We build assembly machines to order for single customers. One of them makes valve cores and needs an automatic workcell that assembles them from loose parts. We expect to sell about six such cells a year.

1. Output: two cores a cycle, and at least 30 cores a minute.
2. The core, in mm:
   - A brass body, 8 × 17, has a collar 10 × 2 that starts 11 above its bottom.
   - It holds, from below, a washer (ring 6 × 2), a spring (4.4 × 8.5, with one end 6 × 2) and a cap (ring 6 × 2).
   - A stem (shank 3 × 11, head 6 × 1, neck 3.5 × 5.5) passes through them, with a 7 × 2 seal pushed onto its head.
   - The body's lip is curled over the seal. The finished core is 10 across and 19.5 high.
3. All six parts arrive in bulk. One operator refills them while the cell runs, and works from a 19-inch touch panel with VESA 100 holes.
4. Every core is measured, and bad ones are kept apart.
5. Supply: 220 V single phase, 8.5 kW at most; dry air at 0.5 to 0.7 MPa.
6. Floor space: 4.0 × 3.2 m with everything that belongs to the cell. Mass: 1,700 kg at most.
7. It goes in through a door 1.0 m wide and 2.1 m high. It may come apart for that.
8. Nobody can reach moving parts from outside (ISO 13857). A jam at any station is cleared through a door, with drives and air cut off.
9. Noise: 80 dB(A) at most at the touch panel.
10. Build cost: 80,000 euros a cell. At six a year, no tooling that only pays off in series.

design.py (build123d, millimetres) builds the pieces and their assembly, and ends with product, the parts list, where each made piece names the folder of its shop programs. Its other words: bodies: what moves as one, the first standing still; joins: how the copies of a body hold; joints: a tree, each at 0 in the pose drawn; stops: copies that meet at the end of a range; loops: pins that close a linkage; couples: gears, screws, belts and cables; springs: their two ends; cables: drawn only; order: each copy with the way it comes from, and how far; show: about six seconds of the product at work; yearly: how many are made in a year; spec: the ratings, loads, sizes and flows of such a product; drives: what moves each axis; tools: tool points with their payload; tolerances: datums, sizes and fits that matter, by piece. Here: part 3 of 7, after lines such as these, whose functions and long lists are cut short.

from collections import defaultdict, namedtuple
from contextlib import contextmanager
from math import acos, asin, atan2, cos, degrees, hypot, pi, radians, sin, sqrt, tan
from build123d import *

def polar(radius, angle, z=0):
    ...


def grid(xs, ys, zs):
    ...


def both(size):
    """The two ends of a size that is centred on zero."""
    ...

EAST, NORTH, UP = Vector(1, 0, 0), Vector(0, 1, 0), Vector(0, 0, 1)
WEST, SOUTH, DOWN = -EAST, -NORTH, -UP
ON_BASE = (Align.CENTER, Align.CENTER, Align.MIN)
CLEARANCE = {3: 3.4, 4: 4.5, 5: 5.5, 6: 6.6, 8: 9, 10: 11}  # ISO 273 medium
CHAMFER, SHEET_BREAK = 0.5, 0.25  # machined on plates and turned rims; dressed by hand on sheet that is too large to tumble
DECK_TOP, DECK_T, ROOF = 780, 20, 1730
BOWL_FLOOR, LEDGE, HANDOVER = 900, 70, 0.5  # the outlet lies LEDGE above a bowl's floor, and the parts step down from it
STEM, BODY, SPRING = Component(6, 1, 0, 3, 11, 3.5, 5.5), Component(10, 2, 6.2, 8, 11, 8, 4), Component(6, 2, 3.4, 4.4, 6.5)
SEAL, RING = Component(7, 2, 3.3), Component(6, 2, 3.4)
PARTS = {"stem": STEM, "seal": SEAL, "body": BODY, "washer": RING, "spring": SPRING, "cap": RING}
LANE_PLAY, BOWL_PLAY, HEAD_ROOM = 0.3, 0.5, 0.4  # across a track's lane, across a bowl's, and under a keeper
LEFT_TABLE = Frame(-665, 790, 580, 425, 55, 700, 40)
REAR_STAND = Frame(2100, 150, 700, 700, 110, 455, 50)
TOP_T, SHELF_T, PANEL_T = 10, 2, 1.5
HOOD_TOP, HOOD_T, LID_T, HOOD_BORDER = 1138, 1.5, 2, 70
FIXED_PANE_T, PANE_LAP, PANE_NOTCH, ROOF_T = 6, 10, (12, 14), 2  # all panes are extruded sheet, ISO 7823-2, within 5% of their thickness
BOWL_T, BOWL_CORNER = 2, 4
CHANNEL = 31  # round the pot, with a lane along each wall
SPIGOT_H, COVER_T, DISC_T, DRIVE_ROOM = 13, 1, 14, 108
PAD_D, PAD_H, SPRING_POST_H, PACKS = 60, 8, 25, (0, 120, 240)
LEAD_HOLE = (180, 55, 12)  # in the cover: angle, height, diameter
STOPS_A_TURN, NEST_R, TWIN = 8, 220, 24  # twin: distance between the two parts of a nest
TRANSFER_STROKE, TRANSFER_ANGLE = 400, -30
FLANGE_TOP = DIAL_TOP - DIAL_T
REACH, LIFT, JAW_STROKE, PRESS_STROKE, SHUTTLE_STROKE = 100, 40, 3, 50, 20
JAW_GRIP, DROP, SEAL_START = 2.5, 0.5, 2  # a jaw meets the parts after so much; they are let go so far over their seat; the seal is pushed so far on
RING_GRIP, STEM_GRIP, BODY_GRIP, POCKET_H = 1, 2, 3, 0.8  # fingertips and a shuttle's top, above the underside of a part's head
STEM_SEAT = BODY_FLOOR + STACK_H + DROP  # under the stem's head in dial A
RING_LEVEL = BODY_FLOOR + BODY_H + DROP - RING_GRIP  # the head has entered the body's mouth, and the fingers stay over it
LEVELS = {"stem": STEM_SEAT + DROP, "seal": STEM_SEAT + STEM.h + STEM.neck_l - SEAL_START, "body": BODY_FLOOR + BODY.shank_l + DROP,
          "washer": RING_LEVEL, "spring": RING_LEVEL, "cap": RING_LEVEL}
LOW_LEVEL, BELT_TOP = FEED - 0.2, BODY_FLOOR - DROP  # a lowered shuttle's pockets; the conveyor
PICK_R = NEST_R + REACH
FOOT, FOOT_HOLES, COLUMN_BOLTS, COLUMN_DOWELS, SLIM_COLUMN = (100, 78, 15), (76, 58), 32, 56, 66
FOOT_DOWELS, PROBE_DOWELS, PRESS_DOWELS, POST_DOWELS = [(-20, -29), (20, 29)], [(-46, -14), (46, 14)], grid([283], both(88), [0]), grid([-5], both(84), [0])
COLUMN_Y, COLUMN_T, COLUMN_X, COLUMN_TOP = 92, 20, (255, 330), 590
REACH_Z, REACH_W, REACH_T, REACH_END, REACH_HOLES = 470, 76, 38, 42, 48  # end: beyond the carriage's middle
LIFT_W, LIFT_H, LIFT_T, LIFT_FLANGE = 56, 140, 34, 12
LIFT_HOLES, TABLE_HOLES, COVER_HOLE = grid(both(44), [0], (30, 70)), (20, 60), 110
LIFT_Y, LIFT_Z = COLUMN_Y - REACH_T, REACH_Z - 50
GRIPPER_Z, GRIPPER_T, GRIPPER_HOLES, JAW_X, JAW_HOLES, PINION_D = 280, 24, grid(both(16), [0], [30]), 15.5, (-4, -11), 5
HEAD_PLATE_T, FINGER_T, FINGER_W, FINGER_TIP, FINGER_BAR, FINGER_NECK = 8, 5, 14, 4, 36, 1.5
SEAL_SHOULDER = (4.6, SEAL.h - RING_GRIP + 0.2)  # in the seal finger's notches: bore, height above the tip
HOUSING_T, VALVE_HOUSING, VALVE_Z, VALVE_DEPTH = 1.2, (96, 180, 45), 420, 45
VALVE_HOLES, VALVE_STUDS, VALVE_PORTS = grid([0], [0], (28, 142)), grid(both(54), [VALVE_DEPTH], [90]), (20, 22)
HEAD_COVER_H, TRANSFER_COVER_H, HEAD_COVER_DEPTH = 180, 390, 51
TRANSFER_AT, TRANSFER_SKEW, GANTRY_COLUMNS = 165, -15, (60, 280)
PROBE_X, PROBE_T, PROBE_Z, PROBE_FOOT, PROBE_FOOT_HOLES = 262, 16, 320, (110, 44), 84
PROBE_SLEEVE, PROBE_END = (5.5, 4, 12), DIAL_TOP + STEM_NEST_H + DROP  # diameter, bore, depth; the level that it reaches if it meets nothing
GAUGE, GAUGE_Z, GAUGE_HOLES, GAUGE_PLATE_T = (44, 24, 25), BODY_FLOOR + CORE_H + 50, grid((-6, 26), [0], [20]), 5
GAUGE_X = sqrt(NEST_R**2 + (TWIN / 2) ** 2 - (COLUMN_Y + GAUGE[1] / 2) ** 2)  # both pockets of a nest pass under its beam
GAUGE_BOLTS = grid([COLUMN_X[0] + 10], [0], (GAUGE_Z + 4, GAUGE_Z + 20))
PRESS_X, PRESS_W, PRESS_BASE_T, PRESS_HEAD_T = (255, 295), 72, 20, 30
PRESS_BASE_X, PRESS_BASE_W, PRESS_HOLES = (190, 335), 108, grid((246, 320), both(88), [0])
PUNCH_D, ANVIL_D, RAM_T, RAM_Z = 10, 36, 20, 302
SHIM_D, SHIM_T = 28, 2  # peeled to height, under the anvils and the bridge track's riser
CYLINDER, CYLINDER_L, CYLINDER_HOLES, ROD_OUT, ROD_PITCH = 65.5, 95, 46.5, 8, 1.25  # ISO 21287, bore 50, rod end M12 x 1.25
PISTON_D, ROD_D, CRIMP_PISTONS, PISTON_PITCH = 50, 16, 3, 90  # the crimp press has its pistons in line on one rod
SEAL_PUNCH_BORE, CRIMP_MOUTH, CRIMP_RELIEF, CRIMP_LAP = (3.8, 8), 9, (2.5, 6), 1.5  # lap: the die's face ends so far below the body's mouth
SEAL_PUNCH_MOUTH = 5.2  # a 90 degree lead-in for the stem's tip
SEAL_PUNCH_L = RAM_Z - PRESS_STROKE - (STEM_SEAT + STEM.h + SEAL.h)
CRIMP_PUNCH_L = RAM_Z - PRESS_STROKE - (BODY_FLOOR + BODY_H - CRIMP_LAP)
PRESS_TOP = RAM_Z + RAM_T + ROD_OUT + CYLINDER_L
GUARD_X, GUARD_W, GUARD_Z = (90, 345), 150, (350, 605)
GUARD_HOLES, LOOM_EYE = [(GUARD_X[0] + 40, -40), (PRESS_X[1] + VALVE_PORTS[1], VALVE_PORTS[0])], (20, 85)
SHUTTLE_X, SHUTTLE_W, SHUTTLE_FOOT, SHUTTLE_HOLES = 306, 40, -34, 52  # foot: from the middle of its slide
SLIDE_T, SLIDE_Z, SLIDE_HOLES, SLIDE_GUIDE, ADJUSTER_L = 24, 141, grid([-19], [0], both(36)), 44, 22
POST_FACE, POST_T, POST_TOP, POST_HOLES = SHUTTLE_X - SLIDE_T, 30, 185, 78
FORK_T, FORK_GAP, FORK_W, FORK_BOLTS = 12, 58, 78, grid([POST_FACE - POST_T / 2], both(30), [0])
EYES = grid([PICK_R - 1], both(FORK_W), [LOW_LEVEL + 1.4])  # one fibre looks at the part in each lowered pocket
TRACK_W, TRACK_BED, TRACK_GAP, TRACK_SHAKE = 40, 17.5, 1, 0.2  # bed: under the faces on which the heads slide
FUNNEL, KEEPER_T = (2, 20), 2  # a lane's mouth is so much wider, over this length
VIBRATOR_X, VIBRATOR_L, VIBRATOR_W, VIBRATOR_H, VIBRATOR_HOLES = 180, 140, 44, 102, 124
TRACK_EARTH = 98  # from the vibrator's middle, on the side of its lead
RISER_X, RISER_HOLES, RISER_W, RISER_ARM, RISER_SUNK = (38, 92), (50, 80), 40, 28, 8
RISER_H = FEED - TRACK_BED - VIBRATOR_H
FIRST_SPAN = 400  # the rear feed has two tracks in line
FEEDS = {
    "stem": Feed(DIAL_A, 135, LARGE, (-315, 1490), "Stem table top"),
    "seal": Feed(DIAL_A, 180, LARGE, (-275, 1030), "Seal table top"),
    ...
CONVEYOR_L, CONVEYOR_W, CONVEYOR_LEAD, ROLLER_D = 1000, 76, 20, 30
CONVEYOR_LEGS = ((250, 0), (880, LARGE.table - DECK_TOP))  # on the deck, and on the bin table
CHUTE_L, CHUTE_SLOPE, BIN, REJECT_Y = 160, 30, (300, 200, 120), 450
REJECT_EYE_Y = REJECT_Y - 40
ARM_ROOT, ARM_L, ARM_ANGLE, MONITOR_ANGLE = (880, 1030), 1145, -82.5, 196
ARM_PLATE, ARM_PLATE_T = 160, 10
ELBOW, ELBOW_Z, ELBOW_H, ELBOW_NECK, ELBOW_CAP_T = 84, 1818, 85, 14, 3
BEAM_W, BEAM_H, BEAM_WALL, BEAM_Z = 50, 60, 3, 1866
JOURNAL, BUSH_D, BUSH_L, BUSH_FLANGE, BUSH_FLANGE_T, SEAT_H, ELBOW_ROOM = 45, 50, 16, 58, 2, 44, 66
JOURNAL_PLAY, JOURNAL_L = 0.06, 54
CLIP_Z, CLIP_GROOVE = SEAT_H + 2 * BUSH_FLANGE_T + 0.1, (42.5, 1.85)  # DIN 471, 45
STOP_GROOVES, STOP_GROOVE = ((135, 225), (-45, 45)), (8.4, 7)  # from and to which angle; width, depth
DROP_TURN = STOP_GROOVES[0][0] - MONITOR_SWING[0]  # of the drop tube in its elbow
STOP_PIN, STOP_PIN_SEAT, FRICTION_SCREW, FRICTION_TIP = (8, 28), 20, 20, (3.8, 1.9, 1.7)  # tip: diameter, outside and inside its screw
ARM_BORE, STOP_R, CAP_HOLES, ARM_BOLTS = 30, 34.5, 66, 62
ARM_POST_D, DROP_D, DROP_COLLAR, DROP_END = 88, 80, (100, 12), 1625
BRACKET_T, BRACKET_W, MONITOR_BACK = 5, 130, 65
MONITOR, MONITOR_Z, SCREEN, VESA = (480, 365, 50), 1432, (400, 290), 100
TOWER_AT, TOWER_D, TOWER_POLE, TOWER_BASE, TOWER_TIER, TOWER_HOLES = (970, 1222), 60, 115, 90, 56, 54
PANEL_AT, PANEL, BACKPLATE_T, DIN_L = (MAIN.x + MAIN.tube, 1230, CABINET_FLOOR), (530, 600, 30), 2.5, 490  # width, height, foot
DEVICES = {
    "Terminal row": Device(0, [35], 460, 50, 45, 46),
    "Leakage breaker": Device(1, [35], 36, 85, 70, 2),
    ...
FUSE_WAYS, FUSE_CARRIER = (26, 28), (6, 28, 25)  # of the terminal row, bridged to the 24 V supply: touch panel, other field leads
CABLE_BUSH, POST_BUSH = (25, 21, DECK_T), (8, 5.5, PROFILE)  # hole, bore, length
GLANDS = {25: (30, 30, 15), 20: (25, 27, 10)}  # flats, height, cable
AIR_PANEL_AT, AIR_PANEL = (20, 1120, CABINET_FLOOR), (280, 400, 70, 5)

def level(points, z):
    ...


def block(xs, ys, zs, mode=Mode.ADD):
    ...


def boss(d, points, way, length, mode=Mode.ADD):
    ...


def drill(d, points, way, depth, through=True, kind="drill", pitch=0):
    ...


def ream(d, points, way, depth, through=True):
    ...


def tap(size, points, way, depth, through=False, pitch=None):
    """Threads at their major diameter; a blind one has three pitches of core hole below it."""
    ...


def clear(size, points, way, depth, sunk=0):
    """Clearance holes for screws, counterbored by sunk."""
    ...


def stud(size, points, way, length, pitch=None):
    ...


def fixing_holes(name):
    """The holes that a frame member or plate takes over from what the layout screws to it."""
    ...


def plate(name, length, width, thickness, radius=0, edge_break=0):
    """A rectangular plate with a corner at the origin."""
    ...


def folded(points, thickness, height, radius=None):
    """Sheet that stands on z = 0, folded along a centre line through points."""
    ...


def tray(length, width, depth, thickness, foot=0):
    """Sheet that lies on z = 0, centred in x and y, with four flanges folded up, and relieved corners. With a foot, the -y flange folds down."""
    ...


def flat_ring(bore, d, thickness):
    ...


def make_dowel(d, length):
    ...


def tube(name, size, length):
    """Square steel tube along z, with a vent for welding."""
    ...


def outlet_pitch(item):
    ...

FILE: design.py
def make_motor_rotor():
    with BuildPart() as rotor:
        boss(14, [(0, 0, 30)], DOWN, 210)
        chamfer(rotor.edges().sort_by(Axis.Z)[-1], 0.7)
        boss(65.4, [(0, 0, -45.1)], DOWN, 89.8)
        block((0, 9), both(5), (5, 25))
    return rotor.part


# ---------------------------------------------------------------- Placers and transfer


def foot_bolts(z):
    return grid(both(FOOT_HOLES[0]), both(FOOT_HOLES[1]), [z])


def foot_plate(length, width, bolts, pins):
    with BuildPart() as foot:
        with BuildSketch():
            RectangleRounded(length, width, 5)
        extrude(amount=FOOT[2])
        clear(8, bolts, UP, FOOT[2])
        clear(8, grid(both(COLUMN_BOLTS), [0], [0]), UP, FOOT[2], 9)
        ream(3.98, grid(both(COLUMN_DOWELS), [0], [0]), UP, FOOT[2])
        ream(8.02, level(pins, 0), UP, FOOT[2])
    return foot.part


def column_holes(x, y):
    """For the foot's screws and dowels."""
    tap(8, grid([x + dx for dx in both(COLUMN_BOLTS)], [y], [FOOT[2]]), UP, 22)
    ream(4.02, grid([x + dx for dx in both(COLUMN_DOWELS)], [y], [FOOT[2]]), UP, 14, False)


def make_column_foot():
    return foot_plate(*FOOT[:2], foot_bolts(0), FOOT_DOWELS)


def make_probe_foot():
    return foot_plate(*PROBE_FOOT, grid(both(PROBE_FOOT_HOLES), [0], [0]), PROBE_DOWELS)


def reach_bolts(stroke, x, y, z):
    return grid((x - REACH_END + 6, x + stroke + REACH_END - 6), [y], [z + dz for dz in both(REACH_HOLES)])


def make_placer_column():
    """Its front face is y = 0."""
    (x0, x1), (low, high), middle = COLUMN_X, (REACH_Z + z for z in both(REACH_W + 4)), sum(COLUMN_X) / 2
    with BuildPart() as column:
        with BuildSketch(Plane.XZ) as outline:
            Polygon((x0, FOOT[2]), (x1, FOOT[2]), (x1, low), (PICK_R + REACH_END + 3, low), (PICK_R + REACH_END + 3, high), (x1, high), (x1, COLUMN_TOP),
                    (x0, COLUMN_TOP), (x0, high), (NEST_R - REACH_END - 3, high), (NEST_R - REACH_END - 3, low), (x0, low - 60), align=None)
            fillet(outline.vertices().filter_by_position(Axis.Y, 100, COLUMN_TOP), 10)
        extrude(amount=-COLUMN_T)
        clear(6, reach_bolts(REACH, NEST_R, COLUMN_T, REACH_Z), SOUTH, COLUMN_T, 7)
        tap(5, [p + (middle, COLUMN_T, VALVE_Z) for p in VALVE_HOLES], SOUTH, COLUMN_T, True)
        tap(5, [p + NORTH * COLUMN_T for p in GAUGE_BOLTS], SOUTH, COLUMN_T, True)
        column_holes(middle, COLUMN_T / 2)
    return column.part


def make_gantry_column():
    with BuildPart() as column:
        block(both(SLIM_COLUMN), (0, COLUMN_T), (FOOT[2], COLUMN_TOP + 100))
        clear(8, grid([0], [COLUMN_T], [REACH_Z + z for z in both(REACH_HOLES)]), SOUTH, COLUMN_T, 9)
        tap(5, [p + (0, COLUMN_T, VALVE_Z + 100) for p in VALVE_HOLES], SOUTH, COLUMN_T, True)
        column_holes(0, COLUMN_T / 2)
    return column.part


def make_gantry_beam():
    with BuildPart() as beam:
        with BuildSketch(Plane.XZ):
            with Locations((TRANSFER_STROKE / 2, 0)):
                RectangleRounded(TRANSFER_STROKE + 2 * REACH_END + 6, REACH_W + 4, 5)
        extrude(amount=-COLUMN_T)
        clear(6, reach_bolts(TRANSFER_STROKE, 0, COLUMN_T, 0), SOUTH, COLUMN_T, 7)
        tap(8, grid(GANTRY_COLUMNS, [COLUMN_T], both(REACH_HOLES)), SOUTH, COLUMN_T, True)
    return beam.part


def guided_slide(stroke):
    """Rodless cylinder between two guide bars; its back is y = 0."""
    with BuildPart() as slide:
        for x in (-REACH_END, stroke + REACH_END - 12):
            block((x, x + 12), (2 - REACH_T, 0), both(REACH_W))
        boss(12, grid([-REACH_END], [-20], both(REACH_HOLES)), EAST, stroke + 2 * REACH_END)
        boss(17, [(-REACH_END, -20, 0)], EAST, stroke + 2 * REACH_END)
        tap(6, reach_bolts(stroke, 0, 0, 0), SOUTH, 13)
    return slide.part


def make_reach_slide():
    return guided_slide(REACH)


def make_transfer_slide():
    return guided_slide(TRANSFER_STROKE)


def make_reach_carriage():
    with BuildPart() as carriage:
        block(both(2 * REACH_END - 24), (-REACH_T, -2), both(REACH_W - 4))
        chamfer(carriage.edges().filter_by(Axis.X), 1.5)
        boss(12.06, grid([-REACH_END], [-20], both(REACH_HOLES)), EAST, 2 * REACH_END, Mode.SUBTRACT)
        boss(17.4, [(-REACH_END, -20, 0)], EAST, 2 * REACH_END, Mode.SUBTRACT)
        tap(5, [p + (0, -REACH_T, LIFT_Z - REACH_Z) for p in LIFT_HOLES], NORTH, 9.5)
    return carriage.part


def make_transfer_carriage():
    return make_reach_carriage()


def table_guide(depth, span, play=0, mode=Mode.ADD):
    """The T-shaped guide of a slide table, which runs along z, depth in front of the back."""
    block(both(8 + 2 * play), (-depth - 0.1, 5 - depth), span, mode)
    block(both(16 + 2 * play), (5 - depth - play, 11 - depth + play), span, mode)


def make_lift_slide():
    with BuildPart() as body:
        block(both(LIFT_W), (-LIFT_FLANGE, 0), (0, LIFT_H))
        block(both(32), (10 - LIFT_T, 0), (0, LIFT_H))
        table_guide(LIFT_T - 10, (60 - LIFT, 125), 0.03, Mode.SUBTRACT)
        clear(5, LIFT_HOLES, SOUTH, LIFT_FLANGE)
        for side in (EAST, WEST):
            tap(4, [side * LIFT_W / 2 + (0, -7, COVER_HOLE)], -side, 9)
    return body.part


def make_lift_table():
    with BuildPart() as table:
        block(both(32), (-LIFT_T, 9.9 - LIFT_T), (0, 130))
        table_guide(LIFT_T - 10, (60, 125))
        tap(5, grid([0], [-LIFT_T], TABLE_HOLES), NORTH, 9.9, True)
    return table.part


def make_gripper_plate():
    """Measured from the lift slide's lower end."""
    low = GRIPPER_Z - LIFT_Z + 12
    with BuildPart() as arm:
        with BuildSketch(Plane.XZ):
            with Locations((0, (low + 75) / 2)):
                RectangleRounded(32, 75 - low, 4)
        extrude(amount=HEAD_PLATE_T)
        clear(5, grid([0], [-HEAD_PLATE_T], TABLE_HOLES), NORTH, HEAD_PLATE_T)
        tap(4, [p + (0, -HEAD_PLATE_T, GRIPPER_Z - LIFT_Z) for p in GRIPPER_HOLES], NORTH, HEAD_PLATE_T, True)
    return arm.part


def make_gripper_body():
    with BuildPart() as body:
        block(both(31), both(GRIPPER_T), (10, 52))
        chamfer(body.edges().filter_by(Axis.Z), 1.5)
        block(both(40), both(16), (0, 10))
        block(both(2 * JAW_X), both(8.06), (0, 3), Mode.SUBTRACT)
        block(both(2 * JAW_X), both(12.06), (2.97, 8.03), Mode.SUBTRACT)
        block(both(2 * (JAW_X - 5 - JAW_STROKE)), both(16), (0, 2.97))
        boss(PINION_D + 0.06, [(0, 0, 3)], UP, 13.03, Mode.SUBTRACT)
        clear(4, [p + SOUTH * GRIPPER_T / 2 for p in GRIPPER_HOLES], NORTH, GRIPPER_T)
    return body.part


def make_gripper_jaw():
    with BuildPart() as jaw:
        block((JAW_X - 5, JAW_X), both(8), (-15, 3))
        block((JAW_X - 7, JAW_X), both(12), (3, 8))
        block((-2, JAW_X), (PINION_D / 2 + 0.05, 6), (3, 8))  # rack
        tap(3, grid([JAW_X], [0], JAW_HOLES), WEST, 5, True)
    return jaw.part


def make_gripper_pinion():
    """Keeps the jaws centred; drawn at its pitch diameter."""
    with BuildPart() as pinion:
        boss(PINION_D, [(0, 0, 3)], UP, 13)
    return pinion.part


def finger(d, tip_level, skew=0, shoulder=None):
    """Drawn open. A bar with two notches rocks on a thin neck, so that it grips both parts alike though one be thicker."""
    z, back = tip_level + LIFT - GRIPPER_Z, d / 2 + 2.5
    bore, recess = shoulder or (d + 0.2, 0)
    with BuildPart() as part:
        with BuildSketch(Plane.XY.offset(z)) as tip:
            with Locations((JAW_X + FINGER_T, 0)):
                Rectangle(FINGER_T, FINGER_W, align=(Align.MAX, Align.CENTER))
                Rectangle(JAW_X + FINGER_T - JAW_GRIP - back + 1, FINGER_NECK, align=(Align.MAX, Align.CENTER))
            with Locations(Pos(JAW_GRIP, 0) * Rot(0, 0, skew)):
                with Locations((back, 0)):
                    Rectangle(back - 0.75, FINGER_BAR, align=(Align.MAX, Align.CENTER))
                with GridLocations(0, TWIN, 1, 2):
                    Circle(bore / 2, mode=Mode.SUBTRACT)
            fillet(tip.vertices().filter_by_position(Axis.Y, -FINGER_NECK, FINGER_NECK), 2)
        extrude(amount=FINGER_TIP)
        if recess:
            boss(d + 0.2, grid([JAW_GRIP], both(TWIN), [z]), UP, recess, Mode.SUBTRACT)
        block((JAW_X, JAW_X + FINGER_T), both(FINGER_W), (z, -0.5))
        clear(3, grid([JAW_X + FINGER_T], [0], JAW_HOLES), WEST, FINGER_T)
    return part.part


def make_twin_finger():
    return finger(RING.d, RING_LEVEL + RING_GRIP)


def make_stem_finger():
    return finger(STEM.neck_d, LEVELS["stem"] + STEM_GRIP)


def make_seal_finger():
    """The shoulders in its notches push the seals onto the stems' necks."""
    return finger(SEAL.d, LEVELS["seal"] + RING_GRIP, shoulder=SEAL_SHOULDER)


def make_body_finger():
    return finger(BODY.neck_d, LEVELS["body"] + BODY_GRIP)


def make_transfer_finger():
    return finger(STEM.neck_d, STEM_SEAT + STEM.h + SEAL.h + DROP, TRANSFER_SKEW)


def head_cover(height):
    x, y = (LIFT_W + HOUSING_T) / 2 + 0.1, HOUSING_T / 2 - HEAD_COVER_DEPTH
    with BuildPart() as cover:
        add(folded([(-x, -0.5), (-x, y), (x, y), (x, -0.5)], HOUSING_T, height))
        for side in (EAST, WEST):
            clear(4, [side * (x + HOUSING_T / 2) + (0, -7, COVER_HOLE + 10)], -side, HOUSING_T)
    return cover.part


def make_head_cover():
    return head_cover(HEAD_COVER_H)


def make_transfer_cover():
    return head_cover(TRANSFER_COVER_H)


def make_valve_block():
    """Four 5/2 valves on a sub-base whose back is y = 0."""
    with BuildPart() as valves:
        block(both(72), (0, 12), (20, 150))
        for x in (-36, -18, 0, 18):
            block((x + 0.5, x + 17.5), (12, VALVE_DEPTH), (45, 125))
        clear(5, VALVE_HOLES, NORTH, 12)
        tap(4, VALVE_STUDS, SOUTH, 9)
    return valves.part


def make_valve_housing():
    width, height, depth = VALVE_HOUSING
    with BuildPart() as housing:
        add(tray(width, height, depth, HOUSING_T))
        clear(4, [(p.X, 0, 0) for p in VALVE_STUDS], UP, HOUSING_T)
        for side in (NORTH, SOUTH):
            drill(22, [side * height / 2 + (x, 0, VALVE_DEPTH + HOUSING_T - VALVE_PORTS[1]) for x in both(2 * VALVE_PORTS[0])], -side, HOUSING_T)
    return housing.part


def make_fibre_sensor():
    with BuildPart() as head:
        with BuildSketch():
            RegularPolygon(3.5, 6, major_radius=False)
        extrude(amount=3)
        stud(4, [(0, 0, 0)], DOWN, 16)
    return head.part


def make_height_gauge():
    """Its beam leaves downward at x = 0."""
    length, width, height = GAUGE
    with BuildPart() as gauge:
        block((-12, length - 12), (0, width), (0, height))
        fillet(gauge.edges().filter_by(Axis.Y), 2)
        block((-5, 25), (4, width - 4), (0, 0.5), Mode.SUBTRACT)  # window
        clear(4, GAUGE_HOLES, NORTH, width)
    return gauge.part


def make_gauge_bracket():
    return plate("Gauge bracket", round(COLUMN_X[0] - GAUGE_X) + 34, GAUGE[2] + 9, GAUGE_PLATE_T, 3)


# ---------------------------------------------------------------- Probes and presses


def make_probe_column():
    """Its front face is y = 0."""
    with BuildPart() as column:
        block(both(SLIM_COLUMN), (0, PROBE_T), (FOOT[2], PROBE_Z + LIFT_H))
        tap(5, [p + UP * PROBE_Z for p in LIFT_HOLES], NORTH, PROBE_T, True)
        column_holes(0, PROBE_T / 2)
    return column.part


def make_probe_holder():
    with BuildPart() as holder:
        block(both(40), (-PROBE_T, 0), (-20, 75))
        clear(5, grid([0], [-PROBE_T], TABLE_HOLES), NORTH, PROBE_T, 8)
        tap(8, grid(both(TWIN), [-PROBE_T / 2], [-20]), UP, 15)
    return holder.part

def make_gauging_probe():
    """Its sleeve passes over a stem's neck onto the seal or the head, and into a body's mouth onto the cap."""
    (d, bore, depth), length = PROBE_SLEEVE, PROBE_Z - 20 - LIFT - PROBE_END
    with BuildPart() as probe:
        stud(8, [(0, 0, 0)], UP, 12)
        boss(12, [(0, 0, 0)], DOWN, 32)
        boss(d, [(0, 0, 0)], DOWN, length)  # it gives by 10
        boss(bore, [(0, 0, -length)], UP, depth, Mode.SUBTRACT)
    return probe.part


def press_bolts(z):
    return grid([sum(PRESS_X) / 2 + x for x in both(22)], both(44), [z])


def press_plate(xs, width, thickness):
    with BuildPart() as blank:
        with BuildSketch():
            with Locations((sum(xs) / 2, 0)):
                RectangleRounded(xs[1] - xs[0], width, 3)
        extrude(amount=thickness)
    return blank.part


def make_press_base():
    with BuildPart() as base:
        add(press_plate(PRESS_BASE_X, PRESS_BASE_W, PRESS_BASE_T))
        clear(8, PRESS_HOLES, UP, PRESS_BASE_T)
        ream(8.02, PRESS_DOWELS, UP, PRESS_BASE_T)
        clear(8, press_bolts(0) + [Vector(NEST_R, 0, 0)], UP, PRESS_BASE_T, 9)
    return base.part


def added_length(pistons):
    """Of a press's cylinder and column, for each piston after the first."""
    return (pistons - 1) * PISTON_PITCH


def press_column(pistons):
    top = PRESS_TOP + added_length(pistons)
    with BuildPart() as column:
        block(PRESS_X, both(PRESS_W), (PRESS_BASE_T, top))
        tap(8, press_bolts(PRESS_BASE_T), UP, 22)
        tap(8, press_bolts(top), DOWN, 22)
        tap(5, [(PRESS_X[1], 0, p.Z + top - 160) for p in VALVE_HOLES], WEST, 12)
    return column.part


def make_press_column():
    return press_column(1)


def make_crimp_column():
    return press_column(CRIMP_PISTONS)


def cylinder_bolts(x, z):
    return grid([x + dx for dx in both(CYLINDER_HOLES)], both(CYLINDER_HOLES), [z])


def make_press_head():
    with BuildPart() as head:
        add(press_plate((NEST_R - 35, PRESS_X[1]), PRESS_W, PRESS_HEAD_T))
        clear(8, press_bolts(PRESS_HEAD_T) + cylinder_bolts(NEST_R, PRESS_HEAD_T), DOWN, PRESS_HEAD_T, 9)
        tap(6, grid((NEST_R - 20, NEST_R + 55), [0], [PRESS_HEAD_T]), DOWN, 14)
    return head.part


def make_anvil():
    """Shimmed to 0.1 under the dial, and takes the press's load when the dial springs."""
    with BuildPart() as anvil:
        Cylinder(ANVIL_D / 2, FLANGE_TOP - PRESS_BASE_T - SHIM_T - 0.1, align=ON_BASE)
        chamfer(anvil.edges().filter_by(GeomType.CIRCLE), 1)
        tap(8, [(0, 0, 0)], UP, 22)
    return anvil.part


def make_peel_shim():
    return flat_ring(CLEARANCE[8], SHIM_D, SHIM_T)


def make_ram():
    """Its back runs on the column, which keeps it from turning."""
    with BuildPart() as ram:
        add(press_plate((-16, PRESS_X[0] - NEST_R - 0.1), 50, RAM_T))
        tap(12, [(0, 0, RAM_T)], DOWN, RAM_T, True, ROD_PITCH)
        clear(4, grid([0], both(TWIN), [RAM_T]), DOWN, RAM_T, 9)
    return ram.part


def punch(length, bore, depth):
    with BuildPart() as part:
        boss(PUNCH_D, [(0, 0, 0)], DOWN, length)
        chamfer(part.edges().filter_by(GeomType.CIRCLE), 0.2)
        tap(4, [(0, 0, 0)], DOWN, 11)
        boss(bore, [(0, 0, -length)], UP, depth, Mode.SUBTRACT)
    return part.part


def make_punch():
    """Centres the stem's neck and passes over it; at the end of the stroke it has pushed the seal down onto the head."""
    with BuildPart() as part:
        add(punch(SEAL_PUNCH_L, *SEAL_PUNCH_BORE))
        with Locations((0, 0, -SEAL_PUNCH_L)):
            Cone(SEAL_PUNCH_MOUTH / 2, 0, SEAL_PUNCH_MOUTH / 2, align=ON_BASE, mode=Mode.SUBTRACT)
    return part.part


def make_crimp_punch():
    """Its cone first meets the stem's tip and preloads the spring; then it curls the brass body's lip over the seal."""
    with BuildPart() as die:
        add(punch(CRIMP_PUNCH_L, *CRIMP_RELIEF))
        with Locations((0, 0, -CRIMP_PUNCH_L)):
            Cone(CRIMP_MOUTH / 2, 0, CRIMP_MOUTH / 2, align=ON_BASE, mode=Mode.SUBTRACT)
    return die.part


def press_cylinder(pistons):
    """Its front face is z = 0; the rod points down."""
    length = CYLINDER_L + added_length(pistons)
    with BuildPart() as body:
        with BuildSketch():
            RectangleRounded(CYLINDER, CYLINDER, 6.5)
            with PolarLocations(CYLINDER / 2, 4):
                Rectangle(6, 5, mode=Mode.SUBTRACT)  # grooves for the reed switches
        extrude(amount=length)
        boss(PISTON_D, [(0, 0, 16 + k * PISTON_PITCH) for k in range(pistons)], UP, PRESS_STROKE + 14, Mode.SUBTRACT)
        boss(ROD_D + 0.1, [(0, 0, 0)], UP, 16 + added_length(pistons), Mode.SUBTRACT)
        tap(8, cylinder_bolts(0, length), DOWN, 16)
    return body.part


def press_rod(pistons):
    with BuildPart() as rod:
        boss(ROD_D, [(0, 0, -ROD_OUT)], UP, ROD_OUT + 16 + PRESS_STROKE + added_length(pistons))
        boss(PISTON_D - 0.1, [(0, 0, 16 + PRESS_STROKE + k * PISTON_PITCH) for k in range(pistons)], UP, 14)
        stud(12, [(0, 0, -ROD_OUT)], DOWN, 22, ROD_PITCH)
    return rod.part


def make_press_cylinder():
    return press_cylinder(1)


def make_press_rod():
    return press_rod(1)


def make_crimp_cylinder():
    return press_cylinder(CRIMP_PISTONS)


def make_crimp_rod():
    return press_rod(CRIMP_PISTONS)


def make_press_guard():
    (x0, x1), y = GUARD_X, (GUARD_W - HOUSING_T) / 2
    return folded([(x0, -y), (x1 - HOUSING_T / 2, -y), (x1 - HOUSING_T / 2, GUARD_W / 2)], HOUSING_T, GUARD_Z[1] - GUARD_Z[0])


def make_guard_cheek():
    return plate("Guard cheek", GUARD_X[1] - GUARD_X[0] - HOUSING_T, GUARD_Z[1] - GUARD_Z[0], HOUSING_T)


def make_guard_top():
    with BuildPart() as top:
        add(press_plate(GUARD_X, GUARD_W, LID_T))
        clear(6, grid((NEST_R - 20, NEST_R + 55), [0], [0]), UP, LID_T)
        drill(22, level(GUARD_HOLES, 0), UP, LID_T)
    return top.part


def make_guard_pillar():
    with BuildPart() as pillar:
        with BuildSketch():
            RegularPolygon(6.5, 6, major_radius=False)
        extrude(amount=GUARD_Z[1] - PRESS_TOP - PRESS_HEAD_T)
        stud(6, [(0, 0, 0)], DOWN, 10)
        tap(6, [(0, 0, GUARD_Z[1] - PRESS_TOP - PRESS_HEAD_T)], DOWN, 14)
    return pillar.part


def make_loom_bracket():
    with BuildPart() as bracket:
        with BuildSketch() as outline:
            Polygon((-40, 0), (40, 0), (40, 150), (22, 150), align=None)
            fillet(outline.vertices().group_by(Axis.Y)[-1], 4)
        extrude(amount=LID_T)
        drill(22, level([LOOM_EYE], 0), UP, LID_T)
    return bracket.part


# ---------------------------------------------------------------- Escapements, tracks and discharge


def make_escapement_post():
    with BuildPart() as post:
        with BuildSketch(Plane.YZ) as outline:
            Polygon((-48, 0), (48, 0), (48, 15), (25, 15), (25, POST_TOP), (-25, POST_TOP), (-25, 15), (-48, 15), align=None)
            fillet(outline.vertices().group_by(Axis.Y)[1].sort_by(Axis.X)[1:3], 7)
        extrude(amount=-POST_T)
        clear(8, grid([-POST_T / 2], both(POST_HOLES), [15]), DOWN, 15)
        tap(4, [(0, p.X, SLIDE_Z + p.Z) for p in SLIDE_HOLES], WEST, 12)
        tap(5, [p + (-POST_FACE, 0, POST_TOP) for p in FORK_BOLTS], DOWN, 12)
        ream(4.02, level(POST_DOWELS, 0), UP, 15)
    return post.part


def make_sensor_fork():
    with BuildPart() as fork:
        with BuildSketch() as outline:
            with Locations((PICK_R + 4, 0)):
                Rectangle(PICK_R + 4 - POST_FACE + POST_T, FORK_W, align=(Align.MAX, Align.CENTER))
                Rectangle(PICK_R + 4 - POST_FACE, FORK_GAP, align=(Align.MAX, Align.CENTER), mode=Mode.SUBTRACT)
            fillet(outline.vertices(), 2)
        extrude(amount=FORK_T)
        clear(5, level(FORK_BOLTS, FORK_T), DOWN, FORK_T)
        for eye, way in zip(EYES, (NORTH, SOUTH)):
            tap(4, [eye + DOWN * POST_TOP], way, (FORK_W - FORK_GAP) / 2, True)
    return fork.part


def make_shuttle_slide():
    """Runs along z; its back is y = 0."""
    end = -SLIDE_GUIDE / 2 - SHUTTLE_STROKE
    with BuildPart() as body:
        block(both(26), (8 - SLIDE_T, 0), (end - 8, 30))
        block((-25, -13), (-8, 0), both(50))
        table_guide(SLIDE_T - 8, (end, SLIDE_GUIDE / 2), 0.03, Mode.SUBTRACT)
        tap(4, [(0, -8, end - 8)], UP, 8, True)
        clear(4, SLIDE_HOLES, SOUTH, 8)
    return body.part


def make_shuttle_table():
    with BuildPart() as table:
        block(both(26), (-SLIDE_T, 7.9 - SLIDE_T), both(62))
        table_guide(SLIDE_T - 8, both(SLIDE_GUIDE))
        tap(4, grid([0], [-SLIDE_T], both(SHUTTLE_HOLES)), NORTH, 7.9, True)
    return table.part


def make_shuttle_adjuster():
    """Its tip is z = 0."""
    with BuildPart() as screw:
        stud(4, [(0, 0, 0)], DOWN, ADJUSTER_L)
        with BuildSketch(Plane.XY.offset(-ADJUSTER_L)):
            RegularPolygon(3.5, 6, major_radius=False)
        extrude(amount=-3)
    return screw.part


def shuttle_stroke(part):
    return round(LEVELS[part] - LOW_LEVEL, 1)


def feed_tangent(part):
    """The pick-up point, and the heading and distance from it to the bowl's outlet."""
    feed = FEEDS[part]
    pick = feed.dial + polar(PICK_R, feed.angle)
    dx, dy = feed.bowl[0] - pick.X, feed.bowl[1] - pick.Y
    radius = feed.feeder.pot + BOWL_T + CHANNEL / 2
    return pick, degrees(atan2(dy, dx) - feed.feeder.hand * asin(radius / hypot(dx, dy))), sqrt(dx * dx + dy * dy - radius * radius) - feed.feeder.tongue


def mitre(part):
    return (feed_tangent(part)[1] - FEEDS[part].angle + 180) % 360 - 180


def shuttle_face(part):
    """Beyond the pick-up point: just short of the next part in the queue."""
    return round(PARTS[part].d * (cos(radians(mitre(part))) - 0.5) - 0.3, 1)


def slot_depth(part):
    """In a shuttle. Where the next head can nose into the slot, its floor stays below that head for the whole stroke."""
    return (STEM.shank_l if part == "stem" else shuttle_stroke(part)) + DROP


def shuttle_grooves(part):
    return grooves(PARTS[part], POCKET_H, slot_depth(part))


def pocket_ends(part):
    """The centres of their round ends, against which a part stands at the pick-up point."""
    return [p + polar(LANE_PLAY / 2, mitre(part)) for p in grid([PICK_R], both(TWIN), [0])]


def shuttle(part):
    """Takes one part from each lane, in line with it, and lifts the pair clear of the queues, which its face then holds back."""
    face, top = PICK_R + shuttle_face(part), LEVELS[part] + POCKET_H - SLIDE_Z
    with BuildPart() as piece:
        block((SHUTTLE_X, face), both(SHUTTLE_W), (SHUTTLE_FOOT, top))
        for width, depth in shuttle_grooves(part):
            with BuildSketch(Plane.XY.offset(top)):
                with Locations(*[p + polar(10, mitre(part)) for p in pocket_ends(part)]):
                    SlotCenterToCenter(20, width, rotation=mitre(part))
            extrude(amount=-depth, mode=Mode.SUBTRACT)
        clear(4, grid([face], [0], both(SHUTTLE_HOLES)), WEST, face - SHUTTLE_X, round(face - SHUTTLE_X - 10, 1))
    return piece.part


def grooves(item, head, shank):
    """Width and depth of the groove for a part's head, and of the slot under it if the part hangs."""
    return [(item.d + LANE_PLAY, head)] + [(item.shank_d + LANE_PLAY, head + shank)] * bool(item.shank_l)


def make_stem_shuttle():
    return shuttle("stem")


def make_seal_shuttle():
    return shuttle("seal")


def make_body_shuttle():
    return shuttle("body")


def make_washer_shuttle():
    return shuttle("washer")


def make_spring_shuttle():
    return shuttle("spring")


def make_cap_shuttle():
    return shuttle("cap")


def track_line(part):
    """Where a track meets its escapement, its heading along the tangent to the bowl's outlet, and its length."""
    pick, angle, distance = feed_tangent(part)
    lead = max(shuttle_face(part) + TRACK_GAP, PARTS[part].d / 2 + TRACK_SHAKE) / cos(radians(mitre(part)))
    return pick + polar(lead, angle), angle, int(2 * (distance - lead - TRACK_GAP)) / 2


Track = namedtuple("Track", "item length mitre pitch bed seat earth", defaults=[TRACK_BED, VIBRATOR_X, TRACK_EARTH])


def track_plan(name):
    """The bridge lies half a step below its bowl, and half a step above the body track."""
    if name == "bridge":
        return Track(BODY, bridge_length(), 0, outlet_pitch(BODY), TRACK_BED + HANDOVER / 2, bridge_length() - VIBRATOR_X, -TRACK_EARTH)
    return Track(PARTS[name], FIRST_SPAN if name == "body" else track_line(name)[2], mitre(name), TWIN * cos(radians(mitre(name))))


def lane_y(plan, x):
    """The lanes run from the bowl's pitch to the nest's."""
    return (plan.pitch + (outlet_pitch(plan.item) - plan.pitch) * x / plan.length) / 2


def lane_flanks(plan, side, width):
    """Right and left flank of a groove, from beyond the escapement to the flared mouth."""
    widths = ((-25, width), (plan.length - FUNNEL[1], width), (plan.length, width + FUNNEL[0]))
    return [[(x, side * lane_y(plan, x) + flank * w / 2) for x, w in widths] for flank in (-1, 1)]


def track_top(plan):
    return plan.bed + plan.item.h + HEAD_ROOM


def track_grooves(plan):
    return grooves(plan.item, plan.item.h + HEAD_ROOM, plan.item.shank_l + DROP)


def keeper_screws(plan, z):
    return grid((30, round(plan.length / 2), plan.length - 50), [0], [z])


def track(name):
    """Two lanes cut to their part; the end is cut to lie along the shuttle."""
    plan = track_plan(name)
    cut, top = TRACK_W / 2 * tan(radians(plan.mitre)), track_top(plan)
    with BuildPart() as rail:
        with BuildSketch():
            Polygon((-cut, -TRACK_W / 2), (plan.length, -TRACK_W / 2), (plan.length, TRACK_W / 2), (cut, TRACK_W / 2), align=None)
        extrude(amount=top)
        for width, depth in track_grooves(plan):
            with BuildSketch(Plane.XY.offset(top)):
                for side in (-1, 1):
                    right, left = lane_flanks(plan, side, width)
                    Polygon(*right, *reversed(left), align=None)
            extrude(amount=-depth, mode=Mode.SUBTRACT)
        tap(4, grid([plan.seat + x for x in both(VIBRATOR_HOLES + 36)], [0], [0]), UP, 10)
        tap(4, keeper_screws(plan, top), DOWN, 8)
        tap(6, [(plan.seat + plan.earth, 0, 0)], UP, 8.5)
    return rail.part


def keeper(name):
    """Lies between a track's lanes and laps over the heads in both, so that none can lean, hop out or ride on the next."""
    plan = track_plan(name)
    lap, end = -(plan.item.neck_d / 2 + LANE_PLAY) if plan.item.neck_l else 1, plan.length - 5
    near, far = (lane_y(plan, x) + lap for x in (0, end))
    cut = near * tan(radians(plan.mitre))
    with BuildPart() as strip:
        with BuildSketch():
            Polygon((1.5 - cut, -near), (end - FUNNEL[1], -far), (end, 2 - far), (end, far - 2), (end - FUNNEL[1], far), (1.5 + cut, near), align=None)
        extrude(amount=KEEPER_T)
        chamfer(strip.edges().group_by(Axis.Z)[-1], SHEET_BREAK)
        drill(4.2, keeper_screws(plan, KEEPER_T), DOWN, KEEPER_T)
    return strip.part


def bridge_length():
    return track_line("body")[2] - FIRST_SPAN - TRACK_GAP


def make_stem_track():
    return track("stem")


def make_stem_keeper():
    return keeper("stem")


def make_seal_track():
    return track("seal")


def make_seal_keeper():
    return keeper("seal")


def make_body_track():
    return track("body")


def make_body_keeper():
    return keeper("body")


def make_bridge_track():
    return track("bridge")


def make_bridge_keeper():
    return keeper("bridge")


def make_washer_track():
    return track("washer")


def make_washer_keeper():
    return keeper("washer")


def make_spring_track():
    return track("spring")


def make_spring_keeper():
    return keeper("spring")


def make_cap_track():
    return track("cap")


def make_cap_keeper():
    return keeper("cap")


def make_track_riser():
    """Reaches out over the cabin's base rail. The arm is deep and of steel, so that it doesn't resonate with the vibrator."""
    (x0, x1), end, under = RISER_X, VIBRATOR_X + VIBRATOR_L / 2, RISER_H - RISER_ARM
    with BuildPart() as riser:
        with BuildSketch(Plane.XZ) as outline:
            Polygon((x0, 0), (x1, 0), (x1, under), (end, under), (end, RISER_H), (x0, RISER_H), align=None)
            fillet(outline.vertices().sort_by_distance((x1, under))[0], 10)
        extrude(amount=RISER_W / 2, both=True)
        clear(8, grid(RISER_HOLES, [0], [RISER_H]), DOWN, RISER_H)
        clear(6, grid([VIBRATOR_X + x for x in both(VIBRATOR_HOLES)], [0], [under]), UP, RISER_ARM, RISER_SUNK)
    return riser.part


def make_vibrator_base():
    """Feeds toward -x."""
    with BuildPart() as base:
        block(both(VIBRATOR_L), both(VIBRATOR_W), (0, 38))  # counter mass
        block((-30, 14), both(34), (38, 78))  # magnet
        with BuildSketch(Plane.XZ):
            for x in (-58, 42):  # leaning leaf springs
                Polygon((x, 38), (x + 2, 38), (x + 16, VIBRATOR_H - 12.05), (x + 14, VIBRATOR_H - 12.05), align=None)
        extrude(amount=18, both=True)
        tap(6, grid(both(VIBRATOR_HOLES), [0], [0]), UP, 18)
    return base.part


def make_vibrator_top():
    with BuildPart() as top:
        block(both(VIBRATOR_HOLES + 50), both(TRACK_W), (VIBRATOR_H - 12, VIBRATOR_H))
        block((14.5, 26), both(30), (50, VIBRATOR_H))  # armature
        clear(4, grid(both(VIBRATOR_HOLES + 36), [0], [VIBRATOR_H]), DOWN, 12)
    return top.part


def make_pedestal_post():
    return tube("Pedestal post", LEFT_TABLE.tube, DECK_TOP - REAR_STAND.top - 2 * TOP_T - SHIM_T)


def make_pedestal_plate():
    with BuildPart() as seat:
        add(press_plate((RISER_X[0] - 5, RISER_X[1] + 5), RISER_W + 10, TOP_T))
        tap(8, grid(RISER_HOLES, [0], [TOP_T]), DOWN, TOP_T, True)
    return seat.part


def make_conveyor_frame():
    """Runs along y; the belt's top is z = BELT_TOP."""
    axle = BELT_TOP - 1 - ROLLER_D / 2
    with BuildPart() as frame:
        for x in (-CONVEYOR_W / 2, CONVEYOR_W / 2 - 7):
            block((x, x + 7), (-14, CONVEYOR_L + 35), (axle - 30, BELT_TOP + 4))
        block(both(CONVEYOR_W), (20, CONVEYOR_L - 20), (axle + 9, BELT_TOP - 1.1))  # slider bed
        boss(ROLLER_D - 0.2, [(-CONVEYOR_W / 2, 0, axle)], EAST, CONVEYOR_W)  # idler
        for y, z in CONVEYOR_LEGS:
            block(both(CONVEYOR_W), (y - 10, y + 10), (z, axle - 22))
            block(both(CONVEYOR_W + 50), (y - 20, y + 20), (z, z + 8))
            clear(8, grid(both(CONVEYOR_W + 26), [y], [z]), UP, 8)
        for x, y in ((0, -25), (4, 12)):  # gear head
            block((CONVEYOR_W / 2 + x, CONVEYOR_W / 2 + 45), (CONVEYOR_L - 48, CONVEYOR_L + y), (axle - 30, axle + 30))
        boss(56, [(CONVEYOR_W / 2 + 45, CONVEYOR_L - 18, axle)], EAST, 75)  # motor
        boss(10.1, [(-CONVEYOR_W / 2, CONVEYOR_L, axle)], EAST, CONVEYOR_W + 30, Mode.SUBTRACT)
        for side in (EAST, WEST):
            tap(5, [side * CONVEYOR_W / 2 + (0, CONVEYOR_L + 25, axle - 16)], -side, 7, True)
        tap(6, grid([CONVEYOR_W / 2 - 3.5], (REJECT_EYE_Y, REJECT_Y), [BELT_TOP + 4]), DOWN, 10)
        block((-CONVEYOR_W / 2, 7 - CONVEYOR_W / 2), (REJECT_Y - 30, REJECT_Y + 30), (BELT_TOP - 1, BELT_TOP + 4), Mode.SUBTRACT)  # reject gate
    return frame.part


def make_conveyor_drum():
    with BuildPart() as drum:
        boss(ROLLER_D - 0.04, [(7.1 - CONVEYOR_W / 2, CONVEYOR_L, BELT_TOP - 1 - ROLLER_D / 2)], EAST, CONVEYOR_W - 14.2)
        boss(10, [(-CONVEYOR_W / 2, CONVEYOR_L, BELT_TOP - 1 - ROLLER_D / 2)], EAST, CONVEYOR_W + 28)
    return drum.part


def make_conveyor_belt():
    with BuildPart() as belt:
        with BuildSketch(Plane.YZ):
            with Locations((CONVEYOR_L / 2, BELT_TOP - 1 - ROLLER_D / 2)):
                SlotCenterToCenter(CONVEYOR_L, ROLLER_D + 2)
                SlotCenterToCenter(CONVEYOR_L, ROLLER_D, mode=Mode.SUBTRACT)
        extrude(amount=CONVEYOR_W / 2 - 8, both=True)
    return belt.part


def make_reject_nozzle():
    with BuildPart() as nozzle:
        block(both(14), both(24), (0, 14))
        boss(1.5, [(-7, 0, 5)], EAST, 4, Mode.SUBTRACT)  # a pencil jet: twin cores pass it 17 apart
        stud(6, [(0, 0, 0)], DOWN, 8)
    return nozzle.part


def make_reject_sensor():
    """Looks across the belt, and times the jet for each core."""
    with BuildPart() as sensor:
        block(both(14), both(12), (0, 24))
        boss(6, [(-7, 0, 6)], EAST, 1, Mode.SUBTRACT)
        stud(6, [(0, 0, 0)], DOWN, 8)
    return sensor.part


def make_discharge_chute():
    """A channel along z whose floor is y = 0."""
    x = (CONVEYOR_W + HOUSING_T) / 2 + 0.1
    with BuildPart() as chute:
        add(folded([(-x, 50), (-x, 0), (x, 0), (x, 50)], HOUSING_T, CHUTE_L))
        for side in (EAST, WEST):
            clear(5, [side * (x + HOUSING_T / 2) + (0, 38, 22)], -side, HOUSING_T)
    return chute.part


def make_parts_bin():
    length, width, height = BIN
    with BuildPart() as tote:
        with BuildSketch():
            RectangleRounded(width, length, 12)
        extrude(amount=height)
        offset(amount=-2.5, openings=tote.faces().sort_by(Axis.Z)[-1])
    return tote.part


# ---------------------------------------------------------------- Monitor arm and signal tower


def arm_bolts(z, turn=0):
    return [polar(ARM_BOLTS / 2, turn + 45 + 90 * k, z) for k in range(4)]


def bracket_bolts(z):
    return arm_bolts(z, ARM_ANGLE + DROP_TURN - MONITOR_ANGLE)


def pivot(length, d, collar=None):
    """A hollow post below z = 0, with a journal above it and a groove for a DIN 471 circlip."""
    r, root, land = (JOURNAL - JOURNAL_PLAY) / 2, CLIP_GROOVE[0] / 2, CLIP_Z + CLIP_GROOVE[1]
    shoulder = [(d / 2, -collar[1]), (collar[0] / 2, -collar[1]), (collar[0] / 2, 0)] if collar else [(d / 2, 0)]
    with BuildPart() as post:
        with BuildSketch(Plane.XZ):
            Polygon((ARM_BORE / 2, -length), (d / 2, -length), *shoulder, (r, 0), (r, CLIP_Z), (root, CLIP_Z), (root, land), (r, land),
                    (r, JOURNAL_L - 1), (r - 1, JOURNAL_L), (ARM_BORE / 2, JOURNAL_L), align=None)
        revolve(axis=Axis.Z)
        rings = post.edges().filter_by(GeomType.CIRCLE)
        foot, widest = rings.group_by(Axis.Z)[0].sort_by(SortBy.RADIUS)[-1], rings.group_by(SortBy.RADIUS)[-1]
        chamfer([foot, *widest] if collar else widest, CHAMFER)
        tap(8, arm_bolts(-length), UP, 20)
        ream(STOP_PIN[0] - 0.02, grid(both(2 * STOP_R), [0], [0]), DOWN, STOP_PIN_SEAT + 4, False)
    return post.part


def make_arm_post():
    return pivot(ELBOW_Z - BUSH_FLANGE_T - ROOF - ROOF_T - ARM_PLATE_T, ARM_POST_D)


def make_drop_tube():
    return pivot(ELBOW_Z - BUSH_FLANGE_T - DROP_END, DROP_D, DROP_COLLAR)


def make_arm_plate():
    return plate("Arm plate", ARM_PLATE, ARM_PLATE, ARM_PLATE_T, 5)


def make_arm_elbow():
    """The beam is welded to its +x face. Two grooves under it let the stop pins swing 90 degrees."""
    width, depth = STOP_GROOVE
    with BuildPart() as elbow:
        with BuildSketch():
            Circle(ELBOW / 2 - 1)
        extrude(amount=ELBOW_NECK)
        with BuildSketch(Plane.XY.offset(ELBOW_NECK)):
            RectangleRounded(ELBOW, ELBOW, 6)
        extrude(amount=ELBOW_H - ELBOW_NECK)
        boss(ELBOW_ROOM, [(0, 0, ELBOW_H)], DOWN, ELBOW_H - SEAT_H, Mode.SUBTRACT)
        ream(BUSH_D, [(0, 0, 0)], UP, SEAT_H)
        with BuildSketch():
            for start, end in STOP_GROOVES:
                SlotArc(Edge.make_circle(STOP_R, start_angle=start, end_angle=end), width)
        extrude(amount=depth, mode=Mode.SUBTRACT)
        drill(20, [(ELBOW / 2, 0, 64)], WEST, 12)
        tap(8, [(0, ELBOW / 2, SEAT_H / 2)], SOUTH, 18, True)
        tap(4, grid(both(CAP_HOLES), both(CAP_HOLES), [ELBOW_H]), DOWN, 9)
    return elbow.part


def make_elbow_cap():
    with BuildPart() as cap:
        with BuildSketch():
            RectangleRounded(ELBOW, ELBOW, 6)
        extrude(amount=ELBOW_CAP_T)
        clear(4, grid(both(CAP_HOLES), both(CAP_HOLES), [0]), UP, ELBOW_CAP_T)
    return cap.part


def make_arm_beam():
    with BuildPart() as beam:
        with BuildSketch():
            RectangleRounded(BEAM_H, BEAM_W, 1.5 * BEAM_WALL)
            RectangleRounded(BEAM_H - 2 * BEAM_WALL, BEAM_W - 2 * BEAM_WALL, 0.5 * BEAM_WALL, mode=Mode.SUBTRACT)
        extrude(amount=ARM_L - ELBOW)
    return beam.part


def make_swivel_bush():
    with BuildPart() as bush:
        boss(BUSH_D + 0.04, [(0, 0, 0)], UP, BUSH_L)
        chamfer(bush.edges().sort_by(Axis.Z)[-1], 0.8)
        boss(BUSH_FLANGE, [(0, 0, 0)], DOWN, BUSH_FLANGE_T)
        boss(JOURNAL + 0.02, [(0, 0, -BUSH_FLANGE_T)], UP, BUSH_L + BUSH_FLANGE_T, Mode.SUBTRACT)
    return bush.part


def make_stop_pin():
    return make_dowel(*STOP_PIN)


def make_friction_screw():
    """The end of its tip is z = 0."""
    d, outside, inside = FRICTION_TIP
    with BuildPart() as screw:
        stud(8, [(0, 0, outside)], UP, FRICTION_SCREW - outside)
        chamfer(screw.edges().filter_by(GeomType.CIRCLE), 0.75)
        boss(d, [(0, 0, outside)], UP, inside, Mode.SUBTRACT)
        with BuildSketch(Plane.XY.offset(FRICTION_SCREW)):
            RegularPolygon(2, 6, major_radius=False)
        extrude(amount=-5, mode=Mode.SUBTRACT)
    return screw.part


def make_friction_tip():
    d, outside, inside = FRICTION_TIP
    with BuildPart() as tip:
        boss(d, [(0, 0, 0)], UP, outside + inside)
        chamfer(tip.edges().sort_by(Axis.Z)[0], 0.3)
    return tip.part


def make_circlip():
    with BuildPart() as clip:
        with BuildSketch():
            with Locations((-0.8, 0)):
                Circle(25.2)
            Circle(21.25, mode=Mode.SUBTRACT)
            with Locations((24, 0)):
                Rectangle(10, 4, mode=Mode.SUBTRACT)
        extrude(amount=1.75)
    return clip.part


def vesa_holes(x):
    """VESA 100, M4."""
    return grid([x], both(VESA), [MONITOR_Z - DROP_END + z for z in both(VESA)])


def make_monitor_bracket():
    """Its top is z = 0, under the drop tube."""
    x, half = MONITOR_BACK - BRACKET_T / 2, BRACKET_T / 2
    angle = folded([(-DROP_D / 2 - 5, -half), (x, -half), (x, MONITOR_Z - DROP_END - VESA / 2 - 15)], BRACKET_T, BRACKET_W, 6)
    with BuildPart() as bracket:
        add(Pos(0, BRACKET_W / 2) * Rot(90, 0, 0) * angle)
        clear(8, bracket_bolts(0), DOWN, BRACKET_T)
        drill(CABLE_BUSH[0], [(0, 0, 0)], DOWN, BRACKET_T)
        drill(5, vesa_holes(MONITOR_BACK), WEST, BRACKET_T)
    return bracket.part


def make_monitor():
    """Its back is x = 0."""
    width, height, depth = MONITOR
    with BuildPart() as case:
        with BuildSketch(Plane.YZ):
            RectangleRounded(width - 50, height - 50, 8)
        extrude(amount=depth - 18)
        with BuildSketch(Plane.YZ.offset(depth - 18)):
            RectangleRounded(width, height, 5)
        extrude(amount=18)
        chamfer(case.edges().group_by(Axis.X)[-1], 2)
        block((depth - 1, depth), both(width - 26), both(height - 26), Mode.SUBTRACT)  # bezel
        block((depth - 4, depth), both(SCREEN[0]), both(SCREEN[1]), Mode.SUBTRACT)
        with Locations(*grid([0], [side * y for side in (-1, 1) for y in range(100, 200, 14)], [95])):
            Box(4, 5, 70, mode=Mode.SUBTRACT)  # vents
        tap(4, grid([0], both(VESA), both(VESA)), EAST, 10)
    return case.part


def make_monitor_glass():
    with BuildPart() as glass:
        block((MONITOR[2] - 4, MONITOR[2] - 2), both(SCREEN[0] - 2), both(SCREEN[1] - 2))
    return glass.part


def make_panel_camera():
    with BuildPart() as camera:
        with BuildSketch(Plane.YZ):
            with Locations((0, 25)):
                SlotOverall(68, 34)
        extrude(amount=15, both=True)
        fillet(camera.faces().filter_by(Axis.X).edges(), 6)
        block(both(14), both(44), (0, 10))
        boss(16, [(15, 0, 25)], WEST, 3, Mode.SUBTRACT)
    return camera.part


def make_tower_base():
    with BuildPart() as base:
        with BuildSketch(Plane.XZ):
            Polygon((6, 0), (35, 0), (35, 5), (11, 5), (11, TOWER_POLE), (TOWER_D / 2, TOWER_POLE + 25), (TOWER_D / 2, TOWER_POLE + TOWER_BASE), (0, TOWER_POLE + TOWER_BASE), (0, 40), (6, 40), align=None)
        revolve(axis=Axis.Z)
        clear(4, [polar(TOWER_HOLES / 2, a, 5) for a in PACKS], DOWN, 5)
    return base.part


def make_tower_lens():
    with BuildPart() as lens:
        boss(TOWER_D, [(0, 0, 0)], UP, TOWER_TIER - 6)
        boss(TOWER_D - 6, [(0, 0, 3)], UP, TOWER_TIER, Mode.SUBTRACT)
        boss(20, [(0, 0, 0)], UP, TOWER_TIER - 6)
    return lens.part


def make_tower_ring():
    with BuildPart() as ring:
        boss(TOWER_D + 1, [(0, 0, 0)], UP, 6)
        chamfer(ring.edges().filter_by(GeomType.CIRCLE), 0.5)
    return ring.part


# ---------------------------------------------------------------- Controls and air supply


def make_backplate():
    (width, height, foot), half = PANEL, BACKPLATE_T / 2
    with BuildPart() as back:
        add(Plane.YZ * folded([(height, half), (half, half), (half, foot)], BACKPLATE_T, width))
        fixing_holes("Backplate")
    return back.part


def make_din_rail():
    """EN 60715, 35 x 7.5, along x."""
    with BuildPart() as rail:
        block((0, DIN_L), both(27), (0, 7.5))
        block((0, DIN_L), both(35), (6.5, 7.5))
        block((0, DIN_L), both(25), (1, 7.5), Mode.SUBTRACT)
        clear(5, grid((8, DIN_L / 2, DIN_L - 8), [0], [0]), UP, 1)
    return rail.part


def din_device(name):
    _, _, width, height, depth, ways = DEVICES[name]
    with BuildPart() as device:
        block((0, width), both(height), (4.5, depth - 14))
        block((0, width), both(height - 30), (4.5, depth))
        block((0, width), both(33.8), (4.5, 7.5), Mode.SUBTRACT)  # sprung clip for the rail
        block((0, width), both(35), (6.5, 7.5), Mode.SUBTRACT)
        with Locations(*grid([(k + 0.5) * width / ways for k in range(ways)], both(height - 15), [depth - 14])):
            Box(4, 5, 6, mode=Mode.SUBTRACT)  # terminals
    return device.part


def make_terminal_row():
    row = DEVICES["Terminal row"]
    with BuildPart() as terminals:
        add(din_device("Terminal row"))
        with Locations(*grid([(k + 0.5) * row.width / row.ways for k in FUSE_WAYS], [0], [row.depth])):
            Box(*FUSE_CARRIER, align=ON_BASE)  # hinged carriers for 5 x 20 fuses
    return terminals.part


def make_leakage_breaker():
    return din_device("Leakage breaker")


def make_branch_breakers():
    return din_device("Branch breakers")


def make_control_breaker():
    return din_device("Control breaker")


def make_link_master():
    return din_device("Link master")


def make_contactor():
    return din_device("Contactor")


def make_power_supply():
    return din_device("Power supply")


def make_inverter():
    return din_device("Inverter")


def make_plc():
    return din_device("PLC")


def make_io_module():
    return din_device("IO module")


def make_safety_relay():
    return din_device("Safety relay")


def make_conveyor_relay():
    return din_device("Conveyor relay")


def make_isolator():
    with BuildPart() as switch:
        block(both(90), both(120), (0, 70))
        fillet(switch.edges().filter_by(Axis.Z), 6)
        block(both(30), both(150), (0, 4))
        boss(50, [(0, 0, 70)], UP, 10)
        block(both(12), both(56), (80, 98))
        clear(6, grid([0], both(136), [4]), DOWN, 4)
    return switch.part


def grommet(hole, bore, wall):
    with BuildPart() as ring:
        boss(hole + 5, [(0, 0, 0)], DOWN, 3)
        boss(hole, [(0, 0, 0)], UP, wall)
        boss(hole + 2, [(0, 0, wall)], UP, 3)
        chamfer(ring.edges().sort_by(Axis.Z)[-1], 1.5)
        boss(bore, [(0, 0, -3)], UP, wall + 6, Mode.SUBTRACT)
    return ring.part


def gland(size):
    """Drawn tightened on its cable."""
    flats, height, bore = GLANDS[size]
    with BuildPart() as body:
        boss(flats - 1.2, [(0, 0, 0)], UP, height)
        fillet(body.edges().sort_by(Axis.Z)[-1], 5)
        for z, length in ((0, 6), (8, 10)):
            with BuildSketch(Plane.XY.offset(z)):
                RegularPolygon(flats / 2, 6, major_radius=False)
            extrude(amount=length)
        stud(size, [(0, 0, 0)], DOWN, 9)
        boss(bore, [(0, 0, -9)], UP, height + 9, Mode.SUBTRACT)
    return body.part


def gland_nut(size, flats):
    with BuildPart() as nut:
        with BuildSketch():
            RegularPolygon(flats / 2, 6, major_radius=False)
        extrude(amount=6)
        tap(size, [(0, 0, 0)], UP, 6, True)
    return nut.part


def cable_bush(hole, bore, length):
    """Its ribs are drawn pressed flat."""
    with BuildPart() as bush:
        boss(hole + 0.04, [(0, 0, 0)], UP, length)
        chamfer(bush.edges().sort_by(Axis.Z)[-1], 0.6)
        boss(hole + 5, [(0, 0, 0)], DOWN, 2)
        boss(bore, [(0, 0, -2)], UP, length + 2, Mode.SUBTRACT)
    return bush.part


def make_gland_m25():
    return gland(25)


def make_gland_m20():
    return gland(20)


def make_gland_nut_m25():
    return gland_nut(25, 32)


def make_gland_nut_m20():
    return gland_nut(20, 26)


def make_cable_bush():
    return cable_bush(*CABLE_BUSH)


def make_post_bush():
    return cable_bush(*POST_BUSH)


def make_housing_grommet():
    return grommet(22, 18, HOUSING_T)


def make_guard_grommet():
    return grommet(22, 18, LID_T)


def make_lead_grommet():
    return grommet(LEAD_HOLE[2], 6.2, COVER_T + 0.4)


def make_stop_box():
    with BuildPart() as box:
        block(both(38), both(72), (0, 50))
        fillet(box.edges().filter_by(Axis.Z), 4)
        block(both(24), both(104), (0, 4))
        clear(5, grid([0], both(88), [4]), DOWN, 4)
    return box.part

def make_stop_button():
    with BuildPart() as button:
        boss(40, [(0, 0, 66)], UP, 14)
        fillet(button.edges().sort_by(Axis.Z)[-1], 6)
        boss(24, [(0, 0, 50)], UP, 16)
    return button.part


def make_reset_button():
    with BuildPart() as button:
        add(make_stop_box())
        boss(28, [(0, 0, 50)], UP, 12)
        chamfer(button.edges().sort_by(Axis.Z)[-1], 2)
    return button.part


def make_air_panel():
    """Stands along x with its front on y = 0 and its foot behind."""
    width, height, foot, t = AIR_PANEL
    with BuildPart() as panel:
        add(Plane.YZ * folded([(t / 2, height), (t / 2, t / 2), (foot, t / 2)], t, width))
        fixing_holes("Air panel")
    return panel.part
